We need a remotely operated transfer switch for panel builders who put a generator behind the mains. It has three poles, 250 A at 415 V, 50/60 Hz, and positions I, 0 and II. Our controller sends 60 ms contact pulses and wants position contacts back. The two supplies must never be connected together, whatever the controller or the person at the panel does. If the control supply fails, the switch stays where it is. Plan on 12,000 a year.

It goes on an upright plate in a closed cabinet, which keeps out dust and water. Keep it within 370 mm wide, 250 high and 300 deep with the door shut, and under 8 kg so that one person can hang it. The plate has M6 holes at 160 x 195 mm. Power comes on M10 cable lugs (DIN 46234) or 32 x 5 bars, with the phases 50 mm apart. Control supply is 208 to 277 V AC, give or take 20%. It has to pass IEC 60947-6-1 with 12 kV impulse, close onto 17 kA peak, and survive a 50 kA supply behind fuses that let through 34 kA peak. No more than 20 W of heat at full load.

I to II should take under 3 s. It must also work by hand, with a lever that lives on the switch and needs no more than 150 N, and a slow hand must not mean slow contacts. The motor must be dead while someone is on the lever. It must take a padlock with a 6 mm shackle, in 0 only. We want 6,000 cycles out of it. If the motor or electronics die, an electrician should be able to swap them without loosening a power connection.

# The design

## What the brief fixes

- The 34 kA peak, not the 250 A, sets the number and force of the contacts.
- 12 kV asks for about 14 mm of clearance, across an open pole as well as between phases.
- The contacts need stored energy, released at a fixed point. Motor and hand only load it.

Places below are X right of the main shaft, Y above it, and D out from the plate.

## Fitting two supplies into 370 x 250 x 300

| Layout | Size | Verdict |
|---|---|---|
| Two decks side by side | 328 + 176 = 504 mm wide | too wide |
| Two decks one above the other | 2 x 160 = 320 mm high | too high |
| One deck with double-throw contacts | pack 9 + gaps 2 x 9 + tongues 2 x 16 = 59 mm a pole | pitch is 50 |
| Two decks back to back | 176 mm wide, 146 deep over both bands | chosen |

The price of the chosen layout is that the load comes out on both decks, and the panel builder bridges them. The bars for this aren't in the model yet, and the buyer has still to be asked.

The snap mechanism stands beside the decks, with the drive in front of it. The 108 mm motor points back into the free space beside the mechanism. Pointing forwards from the gearbox's lid, at D 196, it would end at 196 + 108 = 304 mm, before any cover.

## Contacts that hold at 34 kA

Each pole has a bridge that slides sideways onto two fixed tongues, with three copper blades on each face of the tongue. Each blade touches at both ends.

The repulsion at a contact is about 10⁻⁷ x I² x 3. With blades on one face only, each carries 11.3 kA and is pushed off with 38 N, against 9 N of spring. With six, each carries 5.7 kA and sees about 10 N. The two packs also attract each other, helped by 2 mm steel pinch plates. I estimate 245 N, which leaves (245 + 54) / 6 - 10 = 40 N per contact.

- Tongue: 18 x 4 = 72 mm² at its root, 3.5 A/mm².
- Blades: 6 x 3 x 4.5 = 81 mm², 3.1 A/mm².
- Open gap: two breaks of 9 mm a pole, 18 mm in all. Four steel splitter plates stand at each break.

## Making speed independent of the hand

Geared straight to the motor, a 28 mm crank at 167°/s moves the contacts at 0.08 m/s, and a hand could stop halfway. So a four-lobed cam lifts a lever against two springs. Each goes from 210 to 365 N over about 7.2 mm: 2 x 288 N x 7.2 mm = 4.1 J. The crests lie 54° from 0 and 36° from I or II.

Past a crest the shaft must run ahead of whatever drives it, by up to 54°. Two dogs of 55° on each side of the clutch leave 180 - 110 = 70° of play, and the lever socket has the same.

Each deck has a crank and a slide. The slide's window gives 45° of free play, then 20 mm of travel. At the crest on closing, the blades have crossed 4.6 of their 9 mm gap; the rest happens in the throw. On opening they start to move only after the crest. The other crank meanwhile runs in an arc that holds its deck open, so one shaft cannot close both.

## Motor, gears and overload

The springs ask an estimated 10 N m at the shaft. Spur stages of 12:54, 12:55 and 12:46 give 79:1, and 0.2 N m x 79 x 0.85 = 13 N m. A single-start worm of that ratio loses about half: 0.2 x 79 x 0.5 = 7.9 N m, too little.

A tolerance ring in the first gear slips at 1 N m, or 1 x 4.58 x 3.83 x 0.9 = 15.8 N m at the shaft. That puts 110 MPa of shear in the 9 mm clip groove of the C45 main shaft.

The motor runs on 207 V DC. Above 230 V AC a transistor trims the supply; below that the motor slows. The board latches each pulse and runs until a position switch answers. It remembers the last position and the direction without supply. If no position switch answers when the supply returns, it drives to 0. So far the model has only the bare board with its switches and headers: the circuit and program that do all this aren't in it yet.

## Hand, motor and padlock

One knob does the changeover. On manual it withdraws the dog clutch, opens the mode switch that feeds the motor's driver, and moves a shutter off the lever socket. A lever left in the socket blocks the shutter, and so the knob.

The padlock tab pulls a bolt into a notched disc on the shaft, which lines up only at 0. A sector on the knob's spindle covers the bolt's post unless the knob is on manual.

## Materials and processes at 12,000 a year

| Pieces | Material | Process, and what it asks |
|---|---|---|
| Deck bases and covers, carriers | BMC | compression moulding; 1° draft on most inner walls |
| Splitter cages | melamine | compression moulding |
| Terminals, blades | copper ETP | stamping, silvered; 432,000 blades a year |
| Frame and lever plates, lock disc | S355 | stamping; bearing seats reamed |
| Slides | C45 | stamping, hardened |
| Cam, cranks, socket, lock bolt, and every gear but the first wheel | sintered steel | pressing; steps along one axis |
| Shaft bushes | sintered bronze | pressing, sizing |
| Main and drive shafts | C45 | sawn bright square bar, turned ends |
| Pillars and pins | cold-heading, bolt or case-hardening steel | heading |
| Gear case | aluminium A380 | die casting; seats machined |
| Gear lid | aluminium AlSi10MnMg | vacuum die casting, hardened to T6; seats machined after that |
| Housings, dial | PC-ABS V0 | injection moulding |
| Terminal shrouds | PC V0 | injection moulding; one shape serves above and below |
| Lugs, hand lever, padlock tab | PA6-GF30 | injection moulding |
| First wheel, cam drum, fork, shutter | acetal | injection moulding |
| Buffers | HNBR | die cutting |

A drive housing in 1.5 mm steel would weigh about 1.1 kg against 0.2 in plastic. That takes the switch to 8.0 kg, which is the limit, and it would need an earth.

Bought: motor, microswitches, plugs and headers, wrapped bushes, tolerance ring, dowels, spring pins, clips and screws.

## Order of assembly

1. Stake the splitter plates, fill the carriers, and close both decks.
2. Shut the spring pack in a press, hold it with keeper pins, and rivet the frame round lever, cam and shaft.
3. Join the front deck, slide, frame, guide pins, cranks, second slide and rear deck; clamp them with four M6 through-bolts and the lugs. Screw on the two terminal shrouds.
4. Close the mechanism case and clip in the lever.
5. Build the gearbox, board and covers into the drive.
6. Set the drive on at 0, with two M4 screws. One bevelled corner on the square shafts lets it on only if drive and switch stand in the same position.

## Check against the brief

| Target | Verdict |
|---|---|
| 370 x 250 x 300 mm | met: 330 over the lugs, 222 over lugs and terminal shrouds, 265 with the lever stowed (274 with the padlock tab pulled) |
| 8 kg | budget 6.7 kg, parts estimated at 7.1, of which the shrouds are 0.13; to be weighed |
| M6 at 160 x 195; M10 lugs or 32 x 5 bars at 50 mm pitch | met, but a bar may run only 12 mm past the middle of its hole before it meets the deck; ask the buyer whether the bars can be drilled so |
| Supplies never joined | met: one shaft turns both cranks, and each slide starts to close only past 45° on its own side of 0 |
| Holds position without control supply | met in I, 0 and II, where the cam's notches hold it; the board drives a step cut short between them to 0 when the supply returns, which is to be tested |
| 60 ms pulses, position contacts | second poles in the position switches give the contacts; the pulses wait for the board's circuit; to be tested |
| 166 to 332 V control supply | to be tested with the real motor |
| I to II under 3 s | (180 + 70)° / 167 = 1.5 s at 230 V; slower at 166 V, to be tested |
| 20 W | about 94 µΩ a pole estimated, 3 x 250² x 94 µΩ = 18 W; to be tested |
| IEC 60947-6-1, 12 kV, 17 kA, 50 kA with fuses | to be tested |
| 150 N by hand | with the hand's middle 80 mm out on the 110 mm lever, 10 N m / 80 mm = 125 N; to be tested |
| Contact speed independent of the hand | the 70° of play allows it; to be tested, since on opening the springs give an estimated 6 N m against 5 of drag and friction; if the contacts stall, cam or slide must give more than 9° of run-up |
| Motor dead on manual | the motor can't turn the shaft: the clutch is out, its dogs 201 - 199.8 = 1.2 mm apart. That the mode switch leaves it dead isn't shown until the driver's circuit is drawn, with a shorted transistor allowed for |
| 6 mm padlock, 0 only | two 6.5 mm holes, in 0 only; at 22 N m the tower is estimated at 180 MPa against 210 yield (see below), to be tested |
| 6,000 cycles | to be tested |
| Drive swapped with power connected | met: three plugs, two screws |

Weak spots that remain:

- At 34 kA I estimate 0.35 V across a contact, and silver melts at 0.37. That is 5% in hand on an estimate, so thicker pinch plates, for more force, have to be worked out first. The short-circuit test decides.
- If someone forces the lever on a padlocked switch, the cast tower behind the bolt carries it. I estimate 122 MPa in one fillet at 15 N m, and 122 x 22 / 15 = about 180 at 22 N m. A380 would yield there at 160, and someone may be working on the locked-off circuit. Fork, board and spacer tube leave no room for a wider tower, so the lid is of AlSi10MnMg in the T6 state, which yields at 210 or more. The padlock test must decide.
- The board's small fuse relies on a control fuse in the panel, whose rating must be worked out and agreed with the buyer.
- The cabinet's door is open whenever someone uses the lever, so the cabinet alone can't guard the power terminals. Two shrouds, above and below the decks, screen all twelve from the front and both sides. Each comes off with two screws and slides away along the cables. Their ends stay open for cables and arc gas: a hand can still reach in there, and bare bar or lug that stands out needs a sleeve. This hazard stays open until the shrouds get slotted end walls or the buyer undertakes to guard the ends. The short-circuit tests must be run with the shrouds on.

design.py (build123d, millimetres) builds the pieces and their assembly, and ends with product, the parts list, where each made piece names the folder of its shop programs. Part 1 of 5:

FILE: design.py
"""Remotely operated transfer switch: three poles, 250 A, positions I - 0 - II.

It hangs on an upright mounting plate. Places are given as seen from the front: X to the right of
the main shaft, Y above it, D out from the plate."""
from collections import namedtuple
from math import acos, atan2, copysign, cos, degrees, dist, pi, radians, sin, sqrt, tan

from build123d import *


CUT = Mode.SUBTRACT
SIDES = (1, -1)
Spring = namedtuple("Spring", "outside wire coils free fitted")


def polar(radius, angle, about=(0, 0)):
    return about[0] + radius * cos(radians(angle)), about[1] + radius * sin(radians(angle))


def heading(start, end):
    return degrees(atan2(end[1] - start[1], end[0] - start[0]))


# ---------------------------------------------------------------- sizes: general
AXIS_HEIGHT = 111  # main shaft above the tips of the lower lugs
DRAFT, DEEP_DRAFT, SET_DRAFT = 0.5, 1, 1  # thermoplastics, their deep walls, thermosets
CAST_DRAFT, CORE_DRAFT, SHALLOW_DRAFT = 1.5, 2.5, 5.5  # die castings: outside, inside, and through a wall
WALL, ROOT, RIB_T, RIB_ROOT = 2.5, 1, 1.2, 0.6  # walls and ribs of mouldings, and the fillets at their feet
PLAY = 0.3  # between moulded faces that slide
FIT = 0.06  # in machined and sized bearings
PRESS, SNUG, SEAT = 0.04, 0.1, 6  # interference in metal and in a moulded seat, and that seat's length without draft
EDGE = 0.4  # chamfer on the ends of pins
PILOT = {2.2: 1.8, 2.9: 2.4, 3.5: 2.9}  # mouths of cored holes in thermoplastics, for thread-forming screws
SET_PILOT = {2.9: 2.5, 4.2: 3.7}  # in thermosets, for thread-cutting screws
CLEAR = {2.2: 2.6, 2.9: 3.3, 3: 3.4, 3.5: 4, 4: 4.5, 4.2: 4.6, 6: 6.6}

# ---------------------------------------------------------------- sizes: switch decks, from the middle pole
DECK_X, DECKS_MIDDLE = -112, 85
DECK_LEFT, DECK_RIGHT, DECK_HALF = -91, 85, 50
BASE_DEPTH, COVER_DEPTH, DECK_WALL = 47, 19, 3
DECKS_BACK, DECKS_FRONT = (DECKS_MIDDLE + s * (BASE_DEPTH + COVER_DEPTH) for s in (-1, 1))
POLE_PITCH = 50
POLES = (-POLE_PITCH, 0, POLE_PITCH)
BAND_INSET, BAND_HALF, BAND_HEIGHT, RATING_T = 4, 23, 7, 1
BAND_BAYS, BASE_RIBS, BASE_RIB_T, LAP, LAP_W, SPIGOT, TIE_BOSS = 6, (-50, 50), 2.2, 2.5, 1.6, 10.5, 15
PLINTH_END, PLINTH_H, FIN_X, FIN_W, FIN_H, FIN_REACH = 22.5, 3, 18, 2.5, 7, 14  # guides for phase barriers
TIE_LEFT, TIE_RIGHT, TIE_Y, TIE_WELL, TIE_SEAT = -83, 77, 39, 12.6, 6
TIES = [(x, s * TIE_Y) for x in (TIE_LEFT, TIE_RIGHT) for s in SIDES]
TIE_SLEEVE, TIE_SLEEVE_H, TIE_WASHER, TIE_HEAD, TIE_BUNG_T = 12, 15.5, 1.6, 6, 4
TIE_TOP = TIE_SEAT + TIE_WASHER + TIE_HEAD
TERMINAL_W, TERMINAL_END, TERMINAL_HOLE, TERMINAL_HOLE_Y, TERMINAL_CLIP = 25, 80, 11, 65, 6  # for an M10 bolt and a DIN 46234 lug
COPPER_T = 4
CLAMP_Y, CLAMP_WELL, BUNG_R = 42, 9.5, 1.5
CLAMP_BORE, CLAMP_SEAT, BUNG_H, BUNG_SQUEEZE = 8.6, 5, 4.5, 0.6
CLAMPS = [(x, s * CLAMP_Y) for s in SIDES for x in POLES]
CHAMBER_LEFT, CHAMBER_RIGHT, CHAMBER_HALF, CHAMBER_DEPTH = -28, 17, 33.5, 16
PARTITIONS = [x + (CHAMBER_RIGHT + CHAMBER_LEFT + POLE_PITCH) / 2 for x in POLES[:2]]
CHAMBER_WAIST, RAIL_HALF, RAIL_DEPTH, PEDESTAL = 9, 12, 10, (-7, 25.5)
GAS_POCKET, GAS_PORT, GAS_PORT_DEPTH = (-24, -17), (-23.5, -17.5), 6  # from and to in x
SEAT_POCKET, END_POCKET, VENT, VENT_PORT, VENT_DEPTH = (6.5, 10.5), (15, 30), (-11, -6), (39, 44), 14
TONGUE_LEFT, TONGUE_TIP_W, TONGUE_TIP, TONGUE_KNEE, TONGUE_ROOT, TONGUE_SET = -5.5, 16, 17, 21, 35.2, 2
LEAD_IN, LEAD_IN_DROP, LEAD_IN_END = 2.5, 1, 23
STROKE, OVERRUN = 20, 2.5
BUFFER_T, BUFFER_W, BUFFER_H, BUFFER_WALL = 6, 24, 20, 5  # each takes 1 J in 2 mm
BLADE_T, BLADE_H, BLADE_HALF, BLADE_R, BLADE_GAP, BLADE_LIFT, OPEN_GAP = 3, 4.5, 22, 0.6, 3, 1, 9
HORN_W, HORN_H, HUMP_Y, HUMP_H, HUMP_R = 3, 1.8, 3, 0.3, 6  # on a blade's back
BLADE_ROW = ((BLADE_T, 0), (0, 180), (-BLADE_T, 0))  # place and turn of a pack's blades, the leading one first
PACK_W = len(BLADE_ROW) * BLADE_T
PACKS = [x + TONGUE_LEFT - OPEN_GAP - PACK_W / 2 for x in POLES]
PINCH_T, PINCH_HALF, EAR_W, EAR_HALF = 2, BLADE_HALF - HORN_W - 0.2, 14, 5
PACK_H, PACK_SPRING_Y = BLADE_H + HUMP_H + PINCH_T, HUMP_Y / len(BLADE_ROW)  # the spring stands over the middle of the three humps
CONTACT_SPRING = Spring(8, 1.1, 2, 7.7, 5.8)  # 43 N open, 54 N closed
CARRIER_LEFT, CARRIER_RIGHT, CARRIER_HALF, CARRIER_SEAT = DECK_LEFT + BUFFER_WALL + BUFFER_T + PLAY, 48, 9, 6
BUFFERS = (CARRIER_LEFT - PLAY - BUFFER_T, CARRIER_RIGHT + STROKE + PLAY)  # their left faces
CARRIER_SCREWS = [(x, 0) for x in (-44, 6, 43)]
CARRIER_BACK, CARRIER_CORE, CORE_HALF, CORE_DEPTH = CHAMBER_DEPTH - 0.2, (5.5, 15), 6, 11
POST_LEFT, POST_RIGHT, POST_W, POST_R = -24.5, -6.5, 11, 2
SLIDE_Z, SLIDE_T = -30, 3
MOUTH_Z, FRAME_PLAY = -23.5, 0.5  # the step in the base, and the room between it and the mechanism's rear plate
WAY_X, WAY_Y, WAY_PIN, WAY_COLLAR, WAY_BOSSES, WAY_PLAY = (0, 66), 14, 6, 10, (11, 14), 0.2  # the slides' guide pins
WAYS = [(x, s * WAY_Y) for x in WAY_X for s in SIDES]
WAY_SHOULDER, WAY_END = (BASE_DEPTH + z - WAY_PLAY for z in (SLIDE_Z - SLIDE_T, -CHAMBER_DEPTH - DECK_WALL))
SPLITTERS, SPLITTER_PITCH, SPLITTER_T, SPLITTER_HALF, SPLITTER_H = 4, 3, 1, 14.3, 14
SPLITTER_ROW = [(k - (SPLITTERS - 1) / 2) * SPLITTER_PITCH for k in range(SPLITTERS)]
SPLITTER_THROAT, SPLITTER_YOKE, SPLITTER_VEE = 11, 4, 1.5
STAKE_Y, STAKE_W, STAKE_H, STAKE_SPREAD = 9.5, 3, 1, 0.6  # tabs that hold a splitter plate
CAGE_X, CAGE_Y, CAGE_W, CAGE_HALF, CAGE_BACK, CAGE_CHEEK, CAGE_VENT = -13.5, 29, 14, 16.9, 2, 13, (4, 6)
LUG_W, LUG_R, LUG_TOP, LUG_STEP, LUG_EYE_Y = 16, 1.5, 82.5, 86, 69.5
LUG_HEAD_W, LUG_HEAD_T, LUG_NECK, LUG_SHOULDER, LUG_CROWN = 20.5, 11, 85, 88, 106.5
LUG_KEYHOLE, LUG_WAIST = ((97.5, 9), (90, 7)), 4.5  # height and diameter; M6 at 160 x 195 or 160 x 180
LUG_EYE, LUG_FIELD_Y, LUG_FIELD_W, LUG_FIELD_DEPTH = 8, 67, 12, 1.5
LUG_NUT_SEAT, LUG_NUT_H, LUG_NUT_FLATS, LUG_WALL, LUG_SPIGOT = 16, 5, 10.3, 2, 3  # for an ISO 4032 M6 nut
SHROUD_HALF, SHROUD_FOOT, SHROUD_WALL, SHROUD_BACK, SHROUD_FACE = 70, 50.5, 2, 22, 165  # the last two are depths
SHROUD_FLANGE, SHROUD_SCREW_X, SHROUD_SCREW_Y, SHROUD_PILOT = (42, 34), (-33.75, 16.25), 40, 8.5  # screws between the covers' pockets
SHROUD_FIXINGS = [(x, s * SHROUD_SCREW_Y) for s in SIDES for x in SHROUD_SCREW_X]

# ---------------------------------------------------------------- sizes: snap mechanism
THROW, OVERSWING = 90, 7
SQUARE, SQUARE_BORE, SQUARE_R, SQUARE_POINT = 10, 10.1, 0.5, 9  # bright square bar; its ends are coned to a round point
KEY_FLAT = 5.5  # from the axis to the one bevelled corner of both shafts
SHAFT_GROOVE, SMALL_GROOVE = (9, 1.15), (5, 0.75)  # diameter and width, for DIN 6799 clips
SHAFT_BACK, SHAFT_FRONT = 69, 184
JOURNAL, SHOULDER = 18, 20.5
BUSH_OUT, BUSH_FLANGE, BUSH_FLANGE_T, BUSH_BODY = 22, 25, 2, 4
PLATE_T = 3
REAR_PLATE, FRONT_PLATE = DECKS_MIDDLE + BASE_DEPTH + MOUTH_Z - FRAME_PLAY, DECKS_FRONT  # their inner faces
FRAME_SPAN, FRAME_MIDDLE = FRONT_PLATE - REAR_PLATE, (FRONT_PLATE + REAR_PLATE) / 2
FRAME_LEFT, FRAME_RIGHT, FRAME_HALF, FRAME_NOTCH = -26.5, 36.4, 47.2, (-13, -7, 44)
REAR_RIGHT, REAR_HALF, FRAME_EAR = 33.5, 41, 6.6
FRAME_BOLTS = [(DECK_X + x, y) for x, y in TIES[2:]]
FRAME_PILOTS = [(DECK_X + x, y) for x, y in WAYS[2:]]
CRANK_R, CRANK_ANGLE, CRANK_LENGTH, CRANK_T, CRANK_W, CRANK_FAN = 28, 135, 13, 6, 11, 56
CRANK_PIN, CRANK_PIN_HEAD, CRANK_ROLLER, ROLLER_ROOM, PIN_PRESS = 5, (7, 1), 8, 4.3, 0.03
SLIDE_RIM, SLIDE_HOOK, SLIDE_END, SLIDE_KNEE, SLIDE_HALF = 13, 10, 6, 26.5, 31
STOP_PIN, STOP_D, STOP_TENON = polar(24, CRANK_ANGLE + 180), 12, 9
STOP_LENGTH = REAR_PLATE - PLATE_T - DECKS_MIDDLE - CRANK_LENGTH + CRANK_T
CAM_T, CAM_HUB, CAM_ROLLER, CAM_NOSE = 9, 11, 10, 2
OPENING_FLANK, OPENING_R, CLOSING_FLANK, CLOSING_R = (-8.5, 6), 20, (6.5, 4), 10  # centres and radii of a lobe's two arcs
NOTCH_R = OPENING_FLANK[0] + sqrt((OPENING_R + CAM_ROLLER / 2) ** 2 - OPENING_FLANK[1] ** 2)
SLEEVE_LENGTH, SLEEVE_SHOULDER = FRAME_MIDDLE - CAM_HUB / 2 - DECKS_MIDDLE - CRANK_LENGTH, (FRAME_SPAN - CAM_HUB) / 2 - BUSH_FLANGE_T - 0.15
SHAFT_CLIPS = (DECKS_MIDDLE - CRANK_LENGTH - 1.2, FRAME_MIDDLE + CAM_HUB / 2 + SLEEVE_LENGTH + 0.1)
PIVOT, LEVER_ROLLER, LEVER_TIP, ANCHOR = (-17, -32), (-NOTCH_R, 0), (23.5, -35), (23.5, 21.5)
PILLARS, PILLAR_D, PILLAR_TENON = [PIVOT, (-17, 34), (8, 34)], 8, 6
LEVER_T, LEVER_GAP, LEVER_PIN, PIN_TENON, LEVER_EYES = 2.5, 10, 6, 4, (16, 10, 12)
PIVOT_PLAY, CRANK_ROLLER_W, CAM_ROLLER_W, ROLLER_EDGE = 0.1, ROLLER_ROOM - 0.2, LEVER_GAP - 0.4, 0.2
SPACER_D, SPACER_WALL, SPACER_LENGTH = 12, 1.8, (FRAME_SPAN - LEVER_GAP) / 2 - LEVER_T - 0.2
GUIDE_T, GUIDE_W, GUIDE_SEAT, GUIDE_OFFSET, GUIDE_EYE = 2.5, 8, 7.5, 9, 2.5
SEAT_T, SEAT_SIDES, SEAT_TENON = 3, (-14, 10), 8
TIP_CLIP = GUIDE_OFFSET + GUIDE_T / 2 + 0.2
TIP_END = TIP_CLIP + 2.5
DRIVE_SPRING = Spring(14, 2.5, 12, 57, ANCHOR[1] - SEAT_T / 2 - LEVER_TIP[1] - GUIDE_SEAT)  # 210 to 365 N

# ---------------------------------------------------------------- sizes: mechanism case and hand lever
CASE_LEFT, CASE_RIGHT, CASE_BACK, CASE_FRONT = -26.8, 39.5, 61, 166.8
RELIEF_LEFT, RELIEF_KNEE, RELIEF_RIGHT, RELIEF_END, RELIEF_DEPTH = -1, 19.5, 28, 96, 15
TRAY_BACK, TRAY_FRONT, TRAY_DEPTH = 107, 140, 6
CASE_SCREWS, CASE_BOSS, CASE_BOSS_D, CASE_SEAT, CASE_WELL, CASE_POST_DRAFT = [(18, 85), (18, 160.2)], 11, 7, 3, 7, 0.75  # X and D
CASE_POSTS = [DECK_HALF - WALL - CASE_BOSS - drop for drop in (RELIEF_DEPTH, 0)]
CASE_RETURN, CASE_LIP, CASE_RIBS, CASE_RIB_H, CASE_RIB_T = -15, 2, (75, 114, 141), 3, 1.5
CASE_RIM, CASE_GAP = 1.3, 0.15  # the upper half's wall at the overlap
HAND_X, HAND_Y, HAND_D, HAND_LENGTH, HAND_W, HAND_T = 55, -34, 16, 110, SQUARE + 2 * WALL, 12
HAND_HUB, HAND_REACH, HAND_R, HAND_BAYS = 28, 52, 3.5, 3
BIT_SEAT, BIT_KEY, BIT_GROOVE, BIT_CONE = WALL, 12, (9, 3), 25
HOLDER_D, HOLDER_W, HOLDER_SCREWS, HOLDER_BOSS, HOLDER_WALL = 102, 18, (-4, 4), 5.8, 1.8
HOLDER_BARB, HOLDER_BARB_W, HOLDER_LEDGE, HOLDER_TAB = 0.65, 9, 4, 3
HOLDER_X = CASE_RIGHT + HAND_Y * tan(radians(DRAFT))

# ---------------------------------------------------------------- sizes: drive housing
DRIVE_BACK, DRIVE_RIM, FLANGE_FACE, RECESS_FACE, PANEL_FACE = 167, 245, 249.5, 255.5, 261
DRIVE_LEFT, DRIVE_RIGHT, DRIVE_BOTTOM, DRIVE_TOP, DRIVE_WALL = -20.5, 125, -52, 55, 2.2
DRIVE_FLOOR = DRIVE_BACK + WALL
BOX_LEFT, BOX_BACK, BOX_SCREWS, BOX_WELL = -80, 202, [(-27.5, 44), (-27.5, -41)], 8.8  # control compartment
NECK_LEFT, NECK_TOP, EAR_D, INSERT_D, INSERT_LENGTH = -52, 41, 9, 5, 6
LOWER_RIBS, UPPER_RIBS, SIDE_RIBS, BOARD_LEDGE = (-40, -15, 11, 95), (10, 62, 88), (-20, 18), 2.5
KEYS, BOX_KEYS, KEY_T, KEY_REACH, KEY_DEPTH = (12, 80), (-66, -42), 1.6, 2, 3  # ribs of the covers that enter the base
HOOKS, HOOK_W, HOOK_T, HOOK_LENGTH, HOOK_BARB, HOOK_NOSE = (-8, 108), 10, 1.4, 11, 0.9, 3.5
PANEL_LEFT, PANEL_RIGHT, PANEL_BOTTOM, PANEL_TOP, PANEL_DRAFT, COLUMN_RIGHT = -18.5, 119, -49, 51, 7, 22
RECESS_BOTTOM, RECESS_RIGHT, RECESS_STEP = -17, 91, 25
WINDOW_HALF, WINDOW_BOTTOM, WINDOW_TOP, OPENING = 11.7, 17, 35, 23
FIXINGS, FIXING_SEAT, FIXING_WELL = [(30.5, s * 41.5) for s in SIDES], 249.5, 9.6
BOSS_WALL, TUBE_D, TUBE_WALL = 1.5, 6, 0.8
STANDOFF_FLATS, STANDOFF_LENGTH, STANDOFF_THREAD = 10, DRIVE_FLOOR - FRONT_PLATE - PLATE_T, 12
STANDOFF_STUD, STANDOFF_SEAT = (5, 9), (7, 1.5)  # diameter and length, in the front plate and in the gear case
LAMP_MIDDLE, LAMP_PITCH, LAMP_D = (113, 1.25), 20.5, 3
LAMPS = [(LAMP_MIDDLE[0], LAMP_MIDDLE[1] + s * LAMP_PITCH / 2) for s in SIDES]
LAMP_FOOT, PIPE_D, PIPE_SCREW, BRIDGE_W, BRIDGE_T = 214, 3.6, (109, LAMP_MIDDLE[1]), 6, 1.6
KNOB, KNOB_D, KNOB_DISC, KNOB_BAR, KNOB_NOSE, KNOB_H, KNOB_TURN = (72, 0), 27.5, 2.5, 7.5, 22, 9, 90
TAB_LEFT, TAB_RIGHT, TAB_BOTTOM, TAB_TOP, TAB_FACE, TAB_GAP = 38, 66, -47, -32, 264, 0.8
HASP_LEFT, HASP_RIGHT, HASP_Y, HASP_T, HASP_DROP = 56, 90, -37, 2.6, 2.8
HASP_BACK, SHACKLES, SHACKLE_D = 243, (71, 80), 6.5
CAP_TOP, CAP_MIDDLE, CAP_DRAFT, CAP_R = 67.5, (DRIVE_LEFT + DRIVE_RIGHT) / 2, 4, 2.5
CAP_SCREWS, CAP_WELL = [(CAP_MIDDLE + s * 56, 172) for s in SIDES], 4.8  # X and D
CAP_HOOK, CAP_HOOK_D, CAP_HOOK_W, CAP_WINDOW = 65, 208, 8, 3.8
CAP_WALL, CAP_SEAT, CAP_BARB, CAP_BOSS, CAP_THREAD = 2, 55.8, 0.7, 4.6, 45.5
KEYWAY_X, KEYWAY_D, KEYWAY_W, KEYWAY_FORK, KEYWAY_EYE, KEYWAY_DEPTH = 51.5, (190, 215, 222), 5, 5, 3, 1.4
SIGN, SIGN_R, SIGN_DEPTH = (77, -190), 11, 0.3
MOTOR = (89, 7)
HOOD_BACK, HOOD_STEP, HOOD_D, HOOD_R, DUCT = 43, 130, 68.2, 3, 25  # motor cover, with its widths at the rim
HOOD_LEFT, HOOD_RIGHT, HOOD_BOTTOM, HOOD_TOP = 52, 123.5, -37.5, 51.5
HOOD_FIELD, HOOD_FIELD_D, HOOD_FIELD_DEPTH = (-15, 20), 21, 0.5
HOOD_WALL, HOOD_NECK, HOOD_SCREWS, HOOD_BOSS, HOOD_BOSS_D = 2, 0.5, [(46.5, 44.5), (112, -43)], 9, 7.2
LEAD_HOLE, LEAD_HOLE_D, LEAD_POST, LEAD_POST_D, LEAD_POST_H = (114.5, 41), 9, (106.5, 40.5), 3.5, 14
PLUGS, PLUG_WAYS, PLUG_PITCH, PLUG_END, PLUG_H = (-48.2, 11.2), 6, 5.08, -70, 15  # 5.08 mm pluggable terminals
SUPPLY_PLUG, SUPPLY_WAYS, SUPPLY_PITCH, SUPPLY_END = 97, 2, 7.62, -60  # 7.62 mm pluggable terminal

# ---------------------------------------------------------------- sizes: inside the drive
MOTOR_D, MOTOR_LENGTH, MOTOR_PILOT, MOTOR_SHAFT, MOTOR_FLAT = 60, 108, 22, 5, 2
MOTOR_SCREWS = [polar(20, a) for a in (135, -45)]
MOTOR_FIXINGS = [(MOTOR[0] + x, MOTOR[1] + y) for x, y in MOTOR_SCREWS]
MOTOR_RPM, MOTOR_TORQUE, GEAR_EFFICIENCY = 2200, 0.2, 0.85
STAGES = ((0.8, 12, 54), (1, 12, 55), (1.5, 12, 46))  # module, pinion, wheel
SHIFT, PRESSURE_ANGLE = 0.3, 20  # only the pinions are shifted
CENTRES = [m * ((a + b) / 2 + SHIFT) for m, a, b in STAGES]
RATIOS = [b / a for m, a, b in STAGES]
SECOND = polar(CENTRES[2], 10)
GEAR_SPAN = dist(SECOND, MOTOR)
FIRST = polar(CENTRES[1], heading(SECOND, MOTOR)
              - degrees(acos((CENTRES[1] ** 2 + GEAR_SPAN ** 2 - CENTRES[0] ** 2) / (2 * CENTRES[1] * GEAR_SPAN))), SECOND)
AXLE_D, AXLE_BACK, AXLE_LENGTH, AXLE_BOSS, SLIP = 4, 169.7, 26, 12, 0.03  # the axles are dowels of class h8
LIMITER, LIMITER_TORQUE, LIMITER_EFFICIENCY, HUB_SPLINE = (10.5, 9, 6), 1, 0.9, (1, 17, 0)  # tolerance ring: outside, bore, length
GEAR_BUSH, WHEEL_BUSH = (5.5, AXLE_D + 0.04, 8), (20, JOURNAL, 15)  # H7 seat, fitted bore, length; ISO 3547
GEAR_FLOOR, GEAR_BOSS, GEAR_RIM, LID_FACE = 172.5, 175.6, 193, 196
GEAR_BACK, GEAR_STEP, GEAR_FRONT = GEAR_BOSS + 0.2, 186, GEAR_RIM - 0.2
WHEEL_BACK, WHEEL_W, FIRST_WHEEL_BACK, FIRST_WHEEL_W, FIRST_HUB = 176.3, 9, 177.3, 6, 24
GEAR_ROOMS = [((0, 0), 74.8), (SECOND, 60.4), (FIRST, 48), (MOTOR, 52)]
GEAR_WALL = 2.6
LID_SCREWS = [polar(42.5, 146), polar(42.5, 214), polar(31, 112, MOTOR), polar(31, -55, MOTOR)]
GEARBOX_SCREWS, GEAR_LUG, GEAR_THREAD, GEAR_DRILL = LID_SCREWS[:2], 8.5, 9, 3.3
FIXING_LUG, LID_PAD, LID_ROOT, LID_APRON, TAP_ROOM = 12, 3, 1.5, (14, 61), 2
LID_DOWELS, DOWEL_LENGTH = [polar(42.5, 180), polar(31, 35, MOTOR)], 10
HUB_D, HUB_PLAY, HUB_COLLAR, HUB_FACE, DOG_H, DOG_ANGLE = 26, 0.1, 29, LID_FACE + PLAY, 3.5, 55
DOG_PLAY = 180 - 2 * DOG_ANGLE  # by which the springs can throw the shaft ahead of motor or hand
COUPLING_BACK, COUPLING_FRONT, COUPLING_PIN, BROACH_PILOT = 168, 200, 193, 10.5
COLLAR_D, COLLAR_BACK, COLLAR_FRONT = 22, GEAR_FLOOR + BUSH_FLANGE_T + 0.1, WHEEL_BACK - 0.1
DRIVE_SHAFT_BACK, DRIVE_SHAFT_STEP, DRIVE_SHAFT_FRONT, DRIVE_SHAFT_TIP, CROSS_PIN = 185.5, 230, 240, 9.5, 3
RING_D, RING_T, RING_HUB, CLUTCH_LIFT = 36, 2.5, 11.5, 4.5
RING_BACK = COUPLING_FRONT + CLUTCH_LIFT
DRUM_BACK, DRUM_WEB, DRUM_D, DRUM_WALL, DRUM_LOBE, SWITCH_TRAVEL = 213, 223, 34, 2, 16, 1
DISC_BACK, DISC_T, DISC_D, DISC_NOTCH, DIAL_T, DIAL_MARK_R = 225.5, 2.5, 72, 10, 1.5, 26
CLUTCH_SPRING = Spring(22, 1.2, 3.5, 28.5, DRUM_WEB - WALL - RING_BACK - RING_T)  # 7 to 10 N
SOCKET_BACK, SOCKET_FACE, SOCKET_W, SOCKET_FLANGE = DRIVE_SHAFT_STEP + 0.1, 250, 15.5, 27
SOCKET_FLOOR, SOCKET_DOG, SOCKET_CORE = DRIVE_SHAFT_FRONT - DRIVE_SHAFT_STEP, 8, 18
SOCKET_PIN, SOCKET_PIN_Y, SOCKET_GROOVE = 235, 5, (7.8, 2.4)  # a tangent pin, and the groove in which it runs
MODE_R, MODE_ANGLE, MODE_PIN, MODE_HUB, SPINDLE, SPINDLE_BACK, SPINDLE_FRONT = 18.5, -45, 5, 10, 5, 194, 263
MODE_CRANK = polar(MODE_R, MODE_ANGLE)
MODE_TRAVEL = 2 * MODE_CRANK[0]
MODE_SLOT = [(KNOB[0] + MODE_CRANK[0], y) for y in (MODE_CRANK[1], -MODE_R)]
MODE_CAM_D, MODE_CAM_W, MODE_ARM_T, MODE_ARM_W, KNOB_WALL = 12, 2.4, 2.4, 10.5, 1.6
KNOB_SCREW, KNOB_SCREW_D, KNOB_SCREW_LENGTH = 260.5, 2.5, 6
DETENT_R, DETENT_ANGLE, DETENT_BALL, DETENT_HOLE, DETENT_BOSS, DETENT_TOP = 10, 135, 4, 2.5, 7, 206.5
BALL_D = LID_FACE + sqrt(DETENT_BALL ** 2 - DETENT_HOLE ** 2) / 2
DETENT_SPRING = Spring(3.8, 0.5, 5.5, 9.5, DETENT_TOP - BALL_D - DETENT_BALL / 2)  # 8 N
FORK_BACK, FORK_T, FORK_RIM, FORK_STUDS, STUD_D, STUD_H = LID_FACE + 0.1, 2.5, 8, [(22, 20.5), (55, 20.5)], 5, 2.8
FORK_ARM = FORK_T + 0.5  # underside of the crank's arm, above the lid
SHUTTER_BACK, SHUTTER_T, SHUTTER_POST = 250.7, 2, (44, 0)
KEEPER_FACE, KEEPER_T, KEEPER_SCREWS = 250.4, 1, [(28, -24), (46, -24)]
LOCK_ANGLE, LOCK_R, LOCK_TRAVEL, ROD_D, ROD_BACK, ROD_FRONT, ROD_CLIP = -40, 60, 10, 8, 172.5, RECESS_FACE, 174.3
ROD, ROD_BOSS, TAB_BACK, TAB_WALL, TAB_NOTCH = polar(LOCK_R, LOCK_ANGLE), 10.4, 236, 1.8, 3
ROD_TIP, ROD_GROOVE, LOCK_PIN, LOCK_PIN_LENGTH = 6, (6, 0.75), 2, 12
TAB_PIN, TAB_PIN_DROP, PIN_WAY = 240, 1.2, 3.5  # pulled out, the pin is still 5.5 behind the cover's recess, shut in by its guide
BOLT_BACK, BOLT_H, BOLT_T, BOLT_NOSE, BOLT_HUB, BOLT_BORE = 215, 8, 4, 29, 13, ROD_D + 0.1
SECTOR_BACK, SECTOR_FRONT, SECTOR_R, SECTOR_RIM, SECTOR_PLAY = 230.5, 234, 38, 7, 0.5
CATCH_W, CATCH_TAIL, CATCH_ANGLE = 6, 11, 228  # the bolt's post, as seen from the knob
TOWER, TOWER_W, TOWER_WALL, TOWER_CORE = (DISC_D / 2 + 0.5, 50), (23, 15), 3, 14
LOCK_SPRING = Spring(10.5, 0.7, 5.5, 27, GEAR_RIM - ROD_CLIP - 0.7)  # 4 to 9 N
TUNNEL_END, GUIDE_END, TUBE_LENGTH = DISC_BACK + DISC_T + DIAL_T + 1, BOLT_BACK + BOLT_H + LOCK_TRAVEL, FIXING_SEAT - LID_FACE - LID_PAD
BOARD_BACK, BOARD_FACE, BOARD_LEFT, BOARD_RIGHT, BOARD_BOTTOM, BOARD_TOP = 210.4, 212, -72, 121, -47.5, 50.5
LID_POSTS, BASE_POSTS, POST_CORE = [(-20, -27), (-20, 27), (37, 32), (104, -2)], [(-66, -24), (-66, 29)], 9
SWITCH_ANGLES, SWITCH_NOSE, SWITCH_L, SWITCH_W, SWITCH_H = (90 + THROW, 90, 90 - THROW), 3.2, 20, 10, 6.4
SWITCH_PITCH, SWITCH_ROWS, SWITCH_HOLES, PLUNGER_W, PLUNGER_INSET = 7.5, (5, 13.5), [(7, s * 4.75) for s in SIDES], 4, 1.5
SWITCH_PINS = [(SWITCH_ROWS[0], k * SWITCH_PITCH) for k in (-1, 0, 1)]  # common, make, break
AUXILIARY_PINS = [(SWITCH_ROWS[1], k * SWITCH_PITCH) for k in (-1, 0)]  # a position switch's second pole, for 250 V
SWITCH_PLACES = [*((polar(DRUM_D / 2 + PLAY + SWITCH_NOSE, a), a) for a in SWITCH_ANGLES),
                 (polar(MODE_CAM_D / 2 + PLAY + SWITCH_NOSE, 90, KNOB), 90)]
HEADER_L, HEADER_H, HEADER_ROW, PLUG_NOSE = 12, 8.6, 10, 8
HEADERS = [(SUPPLY_PLUG, SUPPLY_WAYS, SUPPLY_PITCH), *((x, PLUG_WAYS, PLUG_PITCH) for x in PLUGS)]
LEG_D, LEG_LENGTH, LEG_HOLE = 1.1, 3.2, 1.4
MOTOR_HEADER, LEAD_EXIT, LEAD_STRAP, LEAD_LOOP, LEAD_TIE = (65, 42.4), 70, 179, 240, (LEAD_HOLE[0], 30.5)

# ---------------------------------------------------------------- materials and finishes
WHITE, BLUE_GREY, BLACK, PALE, GREEN = "#f6f3ee plastic", "#5d6c7d plastic", "#2b2e33 plastic", "#e6e6e6 plastic", "#62a052 plastic"
ZINC, DARK = "zinc steel", "blackened steel"
MADE = {
    ("BMC", WHITE): ["Deck base", "Deck cover"],
    ("BMC", "#8a8d90 plastic"): ["Carrier", "Carrier cap", "Carrier strip"],
    ("melamine", "#a5533b plastic"): ["Splitter cage"],
    ("copper ETP", "silver"): ["Terminal", "Blade"],
    ("rubber HNBR", "black rubber"): ["Buffer"],
    ("silicone", "#f4eeb8 plastic"): ["Screw bung"],
    ("silicone", WHITE): ["Bolt bung"],
    ("PC V0", BLUE_GREY): ["Rating plate", "Terminal shroud"],
    ("PC-ABS V0", WHITE): ["Upper case", "Lower case", "Drive base"],
    ("PC-ABS V0", BLUE_GREY): ["Front cover", "Control cover", "Top cap"],
    ("PC-ABS V0", BLACK): ["Motor cover"],
    ("PC-ABS V0", "#77736f plastic"): ["Dial"],
    ("PA6-GF30", BLACK): ["Mounting lug", "Hand lever"],
    ("PA6-GF30", PALE): ["Padlock tab"],
    ("PA6", PALE): ["Knob"],
    ("acetal (POM)", "white plastic"): ["First wheel", "Cam drum", "Fork", "Fork crank", "Shutter crank"],
    ("acetal (POM)", BLACK): ["Shutter", "Lever holder"],
    ("acrylic", "#15181c plastic"): ["Light pipe"],
    ("steel DC01", ZINC): ["Splitter plate", "Pinch plate", "Spring guide", "Shutter keeper"],
    ("cold-heading steel C10C", ZINC): ["Pillar", "Stop pin"],
    ("cold-heading steel C10C", DARK): ["Guide pin"],
    ("bolt steel 23MnB4", ZINC): ["Tip pin"],
    ("case-hardening steel 16MnCr5", "steel"): ["Roller pin", "Crank pin", "Crank roller", "Cam roller"],
    ("steel C45", ZINC): ["Main shaft", "Drive shaft", "Lever bit"],
    ("steel C45", DARK): ["Slide"],
    ("free-cutting steel 11SMnPb30", ZINC): ["Coupling", "Lock rod", "Mode spindle", "Standoff"],
    ("mild steel S235", ZINC): ["Spacer tube", "Lever spacer"],
    ("structural steel S355", ZINC): ["Front plate", "Rear plate", "Lever plate", "Spring seat", "Lock disc"],
    ("sintered steel", "steel"): ["Spring cam", "Shaft sleeve", "Crank", "Motor pinion", "First pinion", "Second gear", "Output wheel",
                                  "Wheel hub", "Dog ring", "Socket", "Socket hub", "Lock bolt", "Mode cam"],
    ("sintered bronze", "bronze"): ["Bush"],
    ("aluminium A380", "aluminium"): ["Gear case"],
    ("aluminium AlSi10MnMg T6", "aluminium"): ["Gear lid"],
    ("spring steel", "steel"): ["Contact spring", "Drive spring", "Clutch spring", "Detent spring", "Lock spring"],
    ("FR4", "green"): ["Control board"],
}
MATERIALS = {name: material for (material, _), names in MADE.items() for name in names}


# ---------------------------------------------------------------- sketches and features
def rect(z, x0, x1, y0, y1, r=0):
    with BuildSketch(Plane.XY.offset(z), mode=Mode.PRIVATE) as sketch:
        with Locations(((x0 + x1) / 2, (y0 + y1) / 2)):
            Rectangle(abs(x1 - x0), abs(y1 - y0))
        if r:
            fillet(sketch.vertices(), r)
    return sketch.sketch


def square(z, size, r=0):
    return rect(z, -size / 2, size / 2, -size / 2, size / 2, r)


def keyed_square(z, size):
    """The shafts' section, which fits one way only: a square with one corner bevelled."""
    return square(z, size, SQUARE_R) - Rot(0, 0, 45) * rect(z, KEY_FLAT + (size - SQUARE) / 2, size, -size, size)


def circles(z, diameter, *centres):
    with BuildSketch(Plane.XY.offset(z), mode=Mode.PRIVATE) as sketch:
        with Locations(*(centres or [(0, 0)])):
            Circle(diameter / 2)
    return sketch.sketch


def slot(z, start, end, width):
    with BuildSketch(Plane.XY.offset(z), mode=Mode.PRIVATE) as sketch:
        with Locations(((start[0] + end[0]) / 2, (start[1] + end[1]) / 2)):
            SlotCenterToCenter(dist(start, end), width, rotation=heading(start, end))
    return sketch.sketch


def outline(z, corners, r=0, plane=Plane.XY):
    with BuildSketch(plane.offset(z), mode=Mode.PRIVATE) as sketch:
        Polygon(*corners, align=None)
        if r:
            fillet(sketch.vertices(), r)
    return sketch.sketch


def tapered_arm(z, start, start_d, end, end_d):
    """Two round eyes and the tangents between them."""
    along, lean = heading(start, end), degrees(acos((start_d - end_d) / 2 / dist(start, end)))
    flanks = [polar(d / 2, along + s * lean, centre) for centre, d, s in ((start, start_d, -1), (end, end_d, -1), (end, end_d, 1), (start, start_d, 1))]
    return outline(z, flanks) + circles(z, start_d, start) + circles(z, end_d, end)


def eased(profile, r):
    """A level sketch with its sharp corners rounded."""
    def sharp(vertex):
        ways = [edge.tangent_at(end) for edge in edges for end in (0, 1) if (edge @ end - vertex.center()).length < 0.001]
        return ways[0].cross(ways[1]).length > 0.05

    z = profile.vertices()[0].Z
    with BuildSketch(Plane.XY.offset(z), mode=Mode.PRIVATE) as sketch:
        add(Pos(0, 0, -z) * profile)
        edges = sketch.edges()
        fillet(sketch.vertices().filter_by(sharp), r)
    return sketch.sketch


def hexagon(z, flats, centre=(0, 0)):
    return outline(z, [polar(flats / sqrt(3), 30 + 60 * k, centre) for k in range(6)])


def dogs(z, start, outside, bore):
    """Two opposite clutch dogs, the first beginning at the angle start."""
    with BuildSketch(Plane.XY.offset(z), mode=Mode.PRIVATE) as sketch:
        for angle in (start, start + 180):
            Polygon(polar(1, angle), polar(outside, angle), polar(outside, angle + DOG_ANGLE), polar(1, angle + DOG_ANGLE), align=None)
        Circle(outside / 2, mode=Mode.INTERSECT)
        Circle(bore / 2, mode=CUT)
    return sketch.sketch


def teeth(z, module, count, shift):
    """A spur gear's involute outline, with a tooth on +x, round roots and 0.15 modules of backlash in a pair."""
    pitch, pressure = module * count / 2, radians(PRESSURE_ANGLE)
    tip, working, root = (pitch + module * (shift + height) for height in (1, -1, -1.3))
    base, step = pitch * cos(pressure), 360 / count
    foot = max(base, working)

    def flank(r, side, centre):
        roll = acos(min(base / r, 1))
        half = (pi / 2 + 2 * shift * tan(pressure) - 0.075) / count + tan(pressure) - pressure - tan(roll) + roll
        return polar(r, centre + side * degrees(half))

    with BuildSketch(Plane.XY.offset(z), mode=Mode.PRIVATE) as sketch:
        with BuildLine(mode=Mode.PRIVATE) as tooth:
            for side in SIDES:
                ThreePointArc(*(flank(r, side, 0) for r in (foot, (foot + tip) / 2, tip)))
                if foot > working:
                    Line(flank(working, side, 0), flank(foot, side, 0))
            ThreePointArc(flank(tip, -1, 0), (tip, 0), flank(tip, 1, 0))
            ThreePointArc(flank(working, 1, 0), polar(root, step / 2), flank(working, -1, step))
        make_face([edge.rotate(Axis.Z, k * step) for k in range(count) for edge in tooth.edges()])
    return sketch.sketch


def pinion_teeth(z, stage):
    return teeth(z, STAGES[stage][0], STAGES[stage][1], SHIFT)


def wheel_teeth(z, stage):
    return teeth(z, STAGES[stage][0], STAGES[stage][2], 0)


def drafted(sketch, amount, angle=DRAFT, mode=Mode.ADD, r=0):
    """Extrudes a level sketch up or down, with walls that lean in by the draft angle and a far edge rounded to r."""
    features = []
    for face in sketch.faces():
        with BuildPart(mode=Mode.PRIVATE) as feature:
            extrude(face, amount, dir=(0, 0, 1))
            draft(feature.faces().filter_by(Plane.XY, reverse=True), Plane(face.center(), z_dir=(0, 0, amount)), angle)
            if r:
                fillet(feature.edges().group_by(Axis.Z)[-1 if amount > 0 else 0], r)
        features.append(feature.part)
    add(features, mode=mode)


def inside_corners(part):
    """The edges at which two faces meet in a sharp hollow."""
    sides = {}
    for face in part.faces():
        for edge in face.edges():
            sides.setdefault(edge, []).append(face.normal_at(edge @ 0.5))
    return ShapeList(edge for edge, normals in sides.items() if normals[0].cross(normals[-1]).dot(edge % 0.5) < -0.2)


def blend(piece, r=ROOT):
    """Fillets the inside corners that a moulding has so far."""
    fillet(inside_corners(piece.part), r)


def cored_holes(z, diameter, centres, amount):
    """Through holes that have their size at z and open toward the steel that forms them."""
    drafted(circles(z, diameter, *centres), amount, -DRAFT, CUT)


def half_section(corners):
    """The (radius, height) outline of a round piece, to revolve about z."""
    return outline(0, corners, plane=Plane.XZ)


def groove(z, diameter, width):
    """The half section of a turned groove that begins at z."""
    return half_section([(diameter / 2, z), (diameter + 2, z), (diameter + 2, z + width), (diameter / 2, z + width)])


def coned_end(z, angle=45):
    """The half section that is turned off the upper end of a square bar, at an angle to its face."""
    return half_section([(SQUARE_POINT / 2, z), (SQUARE, z), (SQUARE, z - (SQUARE - SQUARE_POINT / 2) * tan(radians(angle)))])


def tapped_end(z, depth):
    """A blind M4 hole, down the axis from z."""
    extrude(circles(z, GEAR_DRILL), -depth - TAP_ROOM, mode=CUT)
    extrude(circles(z, 4), -depth, mode=CUT)


def cross_hole(plane, diameter, *centres):
    with BuildSketch(plane, mode=Mode.PRIVATE) as sketch:
        with Locations(*centres):
            Circle(diameter / 2)
    return sketch.sketch


# ---------------------------------------------------------------- switch decks
def rect_rows(z, row, x0, x1, y0, y1, r=0):
    """A rectangle at each x of a row, above the deck's middle and, unless it lies across it, below."""
    with BuildSketch(Plane.XY.offset(z), mode=Mode.PRIVATE) as sketch:
        with Locations(*{(x + (x0 + x1) / 2, s * (y0 + y1) / 2) for x in row for s in SIDES}):
            Rectangle(x1 - x0, y1 - y0)
        if r:
            fillet(sketch.vertices(), r)
    return sketch.sketch


def at_terminals(sketch):
    """A sketch on the deck's joint, at each of the six terminals."""
    return Sketch() + [Pos(x, 0) * Rot(turn, 0, 0) * sketch for x in POLES for turn in (0, 180)]


def terminal_outline():
    """The tongue's root is set to the right, which leaves room for its seat beside the splitter cage."""
    edge, shoulder, root, knee = TERMINAL_W / 2, TERMINAL_END - TERMINAL_CLIP, TONGUE_LEFT + TONGUE_SET, LEAD_IN_END + 1
    right = [(TONGUE_LEFT + TONGUE_TIP_W, TONGUE_TIP), (edge + TONGUE_SET, TONGUE_KNEE), (edge + TONGUE_SET, TONGUE_ROOT),
             (edge, TONGUE_ROOT + 2 * TONGUE_SET), (edge, shoulder), (edge - TERMINAL_CLIP, TERMINAL_END)]
    left = [(TERMINAL_CLIP - edge, TERMINAL_END), (-edge, shoulder), (-edge, TONGUE_ROOT), (root, TONGUE_ROOT), (root, knee + TONGUE_SET),
            (TONGUE_LEFT, knee), (TONGUE_LEFT, TONGUE_TIP)]
    return outline(0, right + left, 2)


def chamber_outline():
    """A pole's room. Its waist closes round the carrier, and a pedestal stands in it under each tongue's root."""
    upper = [(CHAMBER_WAIST, RAIL_HALF), (CHAMBER_RIGHT, TONGUE_KNEE), (CHAMBER_RIGHT, PEDESTAL[1]), PEDESTAL,
             (PEDESTAL[0], CHAMBER_HALF), (CHAMBER_LEFT, CHAMBER_HALF)]
    return outline(0, upper + [(x, -y) for x, y in reversed(upper)], 2)


def deck_half(way, depth):
    """What base and cover share, from their joint at z = 0: shell, fins, chambers, channel and terminal seats."""
    inside, room, pocket = DECK_HALF - DECK_WALL, way * CHAMBER_DEPTH, CHAMBER_HALF + DECK_WALL
    seat, cage, fins = TERMINAL_W / 2 + 0.1, CAGE_W / 2 + 0.1, [pole + s * FIN_X for pole in POLES for s in (-1, 1)]
    channel = rect(0, BUFFERS[0], BUFFERS[1] + BUFFER_T, -CARRIER_HALF - PLAY, CARRIER_HALF + PLAY, 1.5)
    seats = at_terminals(offset(terminal_outline(), 0.1, mode=Mode.PRIVATE))
    with BuildPart() as half:
        drafted(rect(0, DECK_LEFT, DECK_RIGHT, -DECK_HALF, DECK_HALF, 2), way * depth)
        # from pedestal to plinths, the seats hold both edges of a terminal against the torque of its bolt
        extrude(seats, COPPER_T / 2, both=True, mode=CUT)
        for x0, x1 in ((seat, PLINTH_END), (-PLINTH_END, -seat)):
            drafted(rect_rows(0, POLES, x0, x1, inside, DECK_HALF + PLINTH_H), way * FIN_REACH)
        drafted(rect_rows(0, fins[1:-1], -FIN_W / 2, FIN_W / 2, inside, DECK_HALF + FIN_H), way * FIN_REACH)
        for x in POLES:
            drafted(Pos(x, 0) * chamber_outline(), room, SET_DRAFT, CUT, ROOT)
        # rails on each side of the carrier guide it, and keep the arc gas from passing behind it
        rails = rect_rows(way * RAIL_DEPTH, POLES, CHAMBER_LEFT, CHAMBER_RIGHT, -RAIL_HALF, RAIL_HALF)
        drafted(rails, room - way * RAIL_DEPTH, -SET_DRAFT)
        drafted(channel, room, SET_DRAFT, CUT, ROOT)
        nests = rect_rows(way * BUFFER_H / 2, BUFFERS, 0, BUFFER_T, -BUFFER_W / 2, BUFFER_W / 2)
        drafted(nests, -way * BUFFER_H / 2, -SET_DRAFT, CUT)
        for x0, x1 in ((DECK_LEFT, POLES[0] + CHAMBER_LEFT), (POLES[-1] + CHAMBER_RIGHT, DECK_RIGHT)):
            drafted(rect_rows(0, [0], x0 + DECK_WALL, x1 - DECK_WALL, *END_POCKET, 2), room, SET_DRAFT, CUT, ROOT)
        # behind each splitter pack a port lets the arc gas into an expansion pocket
        for row, left in ((POLES[:1], GAS_POCKET[0]), (POLES[1:], CHAMBER_LEFT)):
            drafted(rect_rows(0, row, left, GAS_POCKET[1], pocket, inside, 2), room, SET_DRAFT, CUT, ROOT)
        drafted(rect_rows(0, POLES, *GAS_PORT, CAGE_Y, CLAMP_Y), way * GAS_PORT_DEPTH, 3, CUT)
        for core in ((*SEAT_POCKET, pocket, inside), (-SEAT_POCKET[1], -SEAT_POCKET[0], pocket, inside),
                     (PEDESTAL[0] + 2 * WALL, TERMINAL_W / 2, PEDESTAL[1] + DECK_WALL, CHAMBER_HALF)):
            drafted(rect_rows(0, POLES, *core, 1.5), room, SET_DRAFT, CUT, ROOT)
        floor = way * (CAGE_HALF + 0.05)
        cages = rect_rows(floor, POLES, CAGE_X - cage, CAGE_X + cage, CAGE_Y - SPLITTER_H - 0.1, CAGE_Y + CAGE_BACK + 0.1)
        drafted(cages, -floor, -DRAFT, CUT)
    return half.part


def post_outline(z, grow=0, left=0, right=0):
    """The carrier's post or, grown and drawn out to left and right, the room in which it travels."""
    return rect(z, POST_LEFT - grow - left, POST_RIGHT + grow + right, -POST_W / 2 - grow, POST_W / 2 + grow, POST_R)


def make_deck_base():
    inside, floor, rib, lane = DECK_HALF - DECK_WALL, CHAMBER_DEPTH + DECK_WALL, BASE_RIB_T / 2, WAY_Y + WAY_COLLAR
    (left, right), (low, high), port = VENT, VENT_PORT, sum(GAS_POCKET) / 2
    vent = outline(0, [(port, low), (right, low), (right, TERMINAL_END), (left, TERMINAL_END), (left, high), (port, high)], ROOT)
    with BuildPart() as hollow:
        bay = rect(-BASE_DEPTH, DECK_LEFT + DECK_WALL, DECK_RIGHT - DECK_WALL, -inside, inside)
        bay -= rect_rows(-BASE_DEPTH, BASE_RIBS, -rib, rib, -DECK_HALF, DECK_HALF)
        bay -= rect_rows(-BASE_DEPTH, WAY_X[:1], -rib, rib, WAY_Y, DECK_HALF) + circles(-BASE_DEPTH, WAY_BOSSES[0], *WAYS[:2])
        for x, y in TIES:
            (x0, x1), (y0, y1) = ((v - copysign(TIE_BOSS / 2, v), v + copysign(2 * TIE_BOSS, v)) for v in (x, y))
            bay -= rect(-BASE_DEPTH, x0, x1, y0, y1, TIE_BOSS / 2)
        drafted(eased(bay, 2), BASE_DEPTH - floor, SET_DRAFT, r=ROOT)
        # the slide rides on what is left of ribs and bosses in its lane
        drafted(rect(-BASE_DEPTH, POST_LEFT, WAY_X[1], -lane, lane), BASE_DEPTH + SLIDE_Z + WAY_PLAY, SET_DRAFT)
        drafted(rect(-BASE_DEPTH, TIE_RIGHT - TIE_BOSS, TIE_RIGHT + TIE_BOSS, -inside, inside), BASE_DEPTH + MOUTH_Z, SET_DRAFT)
    with BuildPart() as base:
        add(deck_half(-1, BASE_DEPTH))
        add(hollow.part, mode=CUT)
        drafted(circles(MOUTH_Z, WAY_BOSSES[1], *WAYS[2:]), -floor - MOUTH_Z, -SET_DRAFT)
        cored_holes(-floor, WAY_PIN, WAYS, floor + SLIDE_Z)
        # the carrier covers the slot for its post over all of its travel
        drafted(post_outline(-floor, ROOT + PLAY, OVERRUN, STROKE + OVERRUN), DECK_WALL, -SET_DRAFT, CUT)
        # tongues between the poles and spigots round the bolts lengthen the creepage path
        drafted(rect_rows(0, PARTITIONS, -LAP_W / 2, LAP_W / 2, RAIL_HALF, inside), LAP, SET_DRAFT)
        drafted(circles(0, SPIGOT, *TIES[:2]), LAP, SET_DRAFT)
        # the right-hand bolts touch the frame: sleeves through the cover keep them 25 mm from the terminals, along any path
        drafted(circles(0, TIE_SLEEVE, *TIES[2:]), TIE_SLEEVE_H, SET_DRAFT, r=RIB_ROOT)
        # back to back, each base's spigot enters the other's recess
        drafted(circles(-BASE_DEPTH, SPIGOT, TIES[0]), -LAP, SET_DRAFT)
        drafted(circles(-BASE_DEPTH, SPIGOT + 0.2, TIES[1]), LAP + 0.2, SET_DRAFT, CUT)
        # the cooled gas leaves each expansion pocket behind its own terminal, between the phase barriers
        drafted(at_terminals(vent), -VENT_DEPTH, SET_DRAFT, CUT)
        for end in (LAP, -BASE_DEPTH - LAP):
            cored_holes(-floor, CLEAR[6], TIES[:2], end + floor)
        for end in (TIE_SLEEVE_H, MOUTH_Z):
            cored_holes(0, CLEAR[6], TIES[2:], end)
        drafted(circles(-COPPER_T / 2, SET_PILOT[4.2], *CLAMPS), -11, mode=CUT)
    return base.part

def make_deck_cover():
    left, right, top = DECK_LEFT + BAND_INSET, DECK_RIGHT - BAND_INSET, COVER_DEPTH + BAND_HEIGHT
    bay, lap = (right - left - DECK_WALL) / BAND_BAYS, LAP_W / 2 + 0.2
    with BuildPart() as cover:
        add(deck_half(1, COVER_DEPTH))
        drafted(rect(COVER_DEPTH, left, right, -BAND_HALF, BAND_HALF, 1), BAND_HEIGHT)
        bays = rect_rows(top, [left + k * bay for k in range(BAND_BAYS)], DECK_WALL, bay, DECK_WALL - BAND_HALF, BAND_HALF - DECK_WALL, 1.5)
        drafted(bays, -BAND_HEIGHT, SET_DRAFT, CUT, ROOT)
        drafted(rect_rows(0, PARTITIONS, -lap, lap, RAIL_HALF - 0.2, DECK_HALF - DECK_WALL + 0.2), LAP + 0.2, SET_DRAFT, CUT)
        drafted(circles(0, SPIGOT + 0.2, *TIES[:2]), LAP + 0.2, SET_DRAFT, CUT)
        drafted(circles(COVER_DEPTH, TIE_WELL, *TIES[2:]), -COVER_DEPTH, mode=CUT)
        # for the terminal shrouds; the rear deck's stay empty
        drafted(circles(COVER_DEPTH, SET_PILOT[2.9], *SHROUD_FIXINGS), -SHROUD_PILOT, mode=CUT)
        for seat, screw, well, centres in ((TIE_SEAT, 6, TIE_WELL, TIES[:2]), (CLAMP_SEAT, 4.2, CLAMP_BORE, CLAMPS)):
            cored_holes(seat, CLEAR[screw], centres, -seat)
            drafted(circles(COVER_DEPTH, well, *centres), seat - COVER_DEPTH, mode=CUT)
        extrude(circles(COVER_DEPTH, TIE_WELL, *TIES[:2]), TIE_TOP - COVER_DEPTH, mode=CUT)
        extrude(circles(COVER_DEPTH, CLAMP_WELL, *CLAMPS), -BUNG_H, mode=CUT)
        drafted(circles(COVER_DEPTH - BUNG_R, CLAMP_WELL, *CLAMPS), BUNG_R, -SHALLOW_DRAFT, CUT)
    return cover.part


def make_screw_bung():
    """A plug of 80 Shore A, squeezed flush into the well over a terminal's screw, which is live."""
    with BuildPart() as bung:
        extrude(circles(0, CLAMP_WELL + BUNG_SQUEEZE), BUNG_H)
        fillet(bung.edges().sort_by(Axis.Z)[-1], BUNG_R)
        chamfer(bung.edges().sort_by(Axis.Z)[0], EDGE)
    return bung.part


def make_bolt_bung():
    """Squeezed into the well over the head of a left-hand through-bolt."""
    with BuildPart() as bung:
        extrude(circles(0, TIE_WELL + BUNG_SQUEEZE), TIE_BUNG_T)
    return bung.part


def make_buffer():
    """A pad of 70 Shore A, trapped between base and cover at each end of the carrier's channel."""
    with BuildPart() as buffer:
        extrude(rect(0, -BUFFER_H / 2, BUFFER_H / 2, -BUFFER_W / 2, BUFFER_W / 2, ROOT), BUFFER_T)
    return buffer.part


def make_rating_plate():
    with BuildPart() as plate:
        extrude(rect(0, DECK_LEFT + BAND_INSET, DECK_RIGHT - BAND_INSET, -BAND_HALF, BAND_HALF, 1), RATING_T)
    return plate.part


def make_terminal_shroud():
    """Screens the six terminals above or below the decks. Its flange lies on the front deck's cover, which is z = 0.

    It is open at its end and toward the mounting plate, for cables and arc gas. Turned round, it uses its other two holes.
    """
    half, wall, foot, (flange, edge) = SHROUD_HALF, SHROUD_WALL, SHROUD_FOOT, SHROUD_FLANGE
    back, face = SHROUD_BACK - DECKS_FRONT, SHROUD_FACE - DECKS_FRONT
    with BuildPart() as shroud:
        drafted(rect(back, -half, half, foot, AXIS_HEIGHT), face - back, r=ROOT)
        drafted(rect(back, wall - half, half - wall, foot + wall, 2 * AXIS_HEIGHT), face - wall - back, mode=CUT, r=ROOT)
        # behind the flange the side walls stand clear of the decks' plinths
        extrude(rect(0, -2 * half, 2 * half, 0, DECK_HALF + PLINTH_H + 1), back, mode=CUT)
        drafted(rect(0, -flange, flange, edge, foot + wall), wall)
        cored_holes(0, CLEAR[2.9], [(s * x, SHROUD_SCREW_Y) for s in SIDES for x in SHROUD_SCREW_X], wall)
    return shroud.part


def make_terminal():
    """The outer end takes the bar or lug; the inner tongue is the fixed contact."""
    with BuildPart() as terminal:
        extrude(terminal_outline(), COPPER_T / 2, both=True)
        extrude(circles(0, TERMINAL_HOLE, (0, TERMINAL_HOLE_Y)), COPPER_T, both=True, mode=CUT)
        extrude(circles(0, CLEAR[4.2], (0, CLAMP_Y)), COPPER_T, both=True, mode=CUT)
        for s in SIDES:
            face = s * COPPER_T / 2
            ramp = [(TONGUE_LEFT, face), (TONGUE_LEFT + LEAD_IN, face), (TONGUE_LEFT, face - s * LEAD_IN_DROP)]
            extrude(outline(0, ramp, plane=Plane.XZ), LEAD_IN_END, dir=(0, 1, 0), mode=CUT)
    return terminal.part


def pinch_outline(z, play=0):
    side, ear, end, shoulder = PACK_W / 2 + play, EAR_W / 2 + play, PINCH_HALF, EAR_HALF + play
    quarter = [(ear, shoulder), (side, shoulder), (side, end)]
    upper = quarter + [(-x, y) for x, y in reversed(quarter)]
    return outline(z, upper + [(-x, -y) for x, y in upper], PINCH_T / 2)
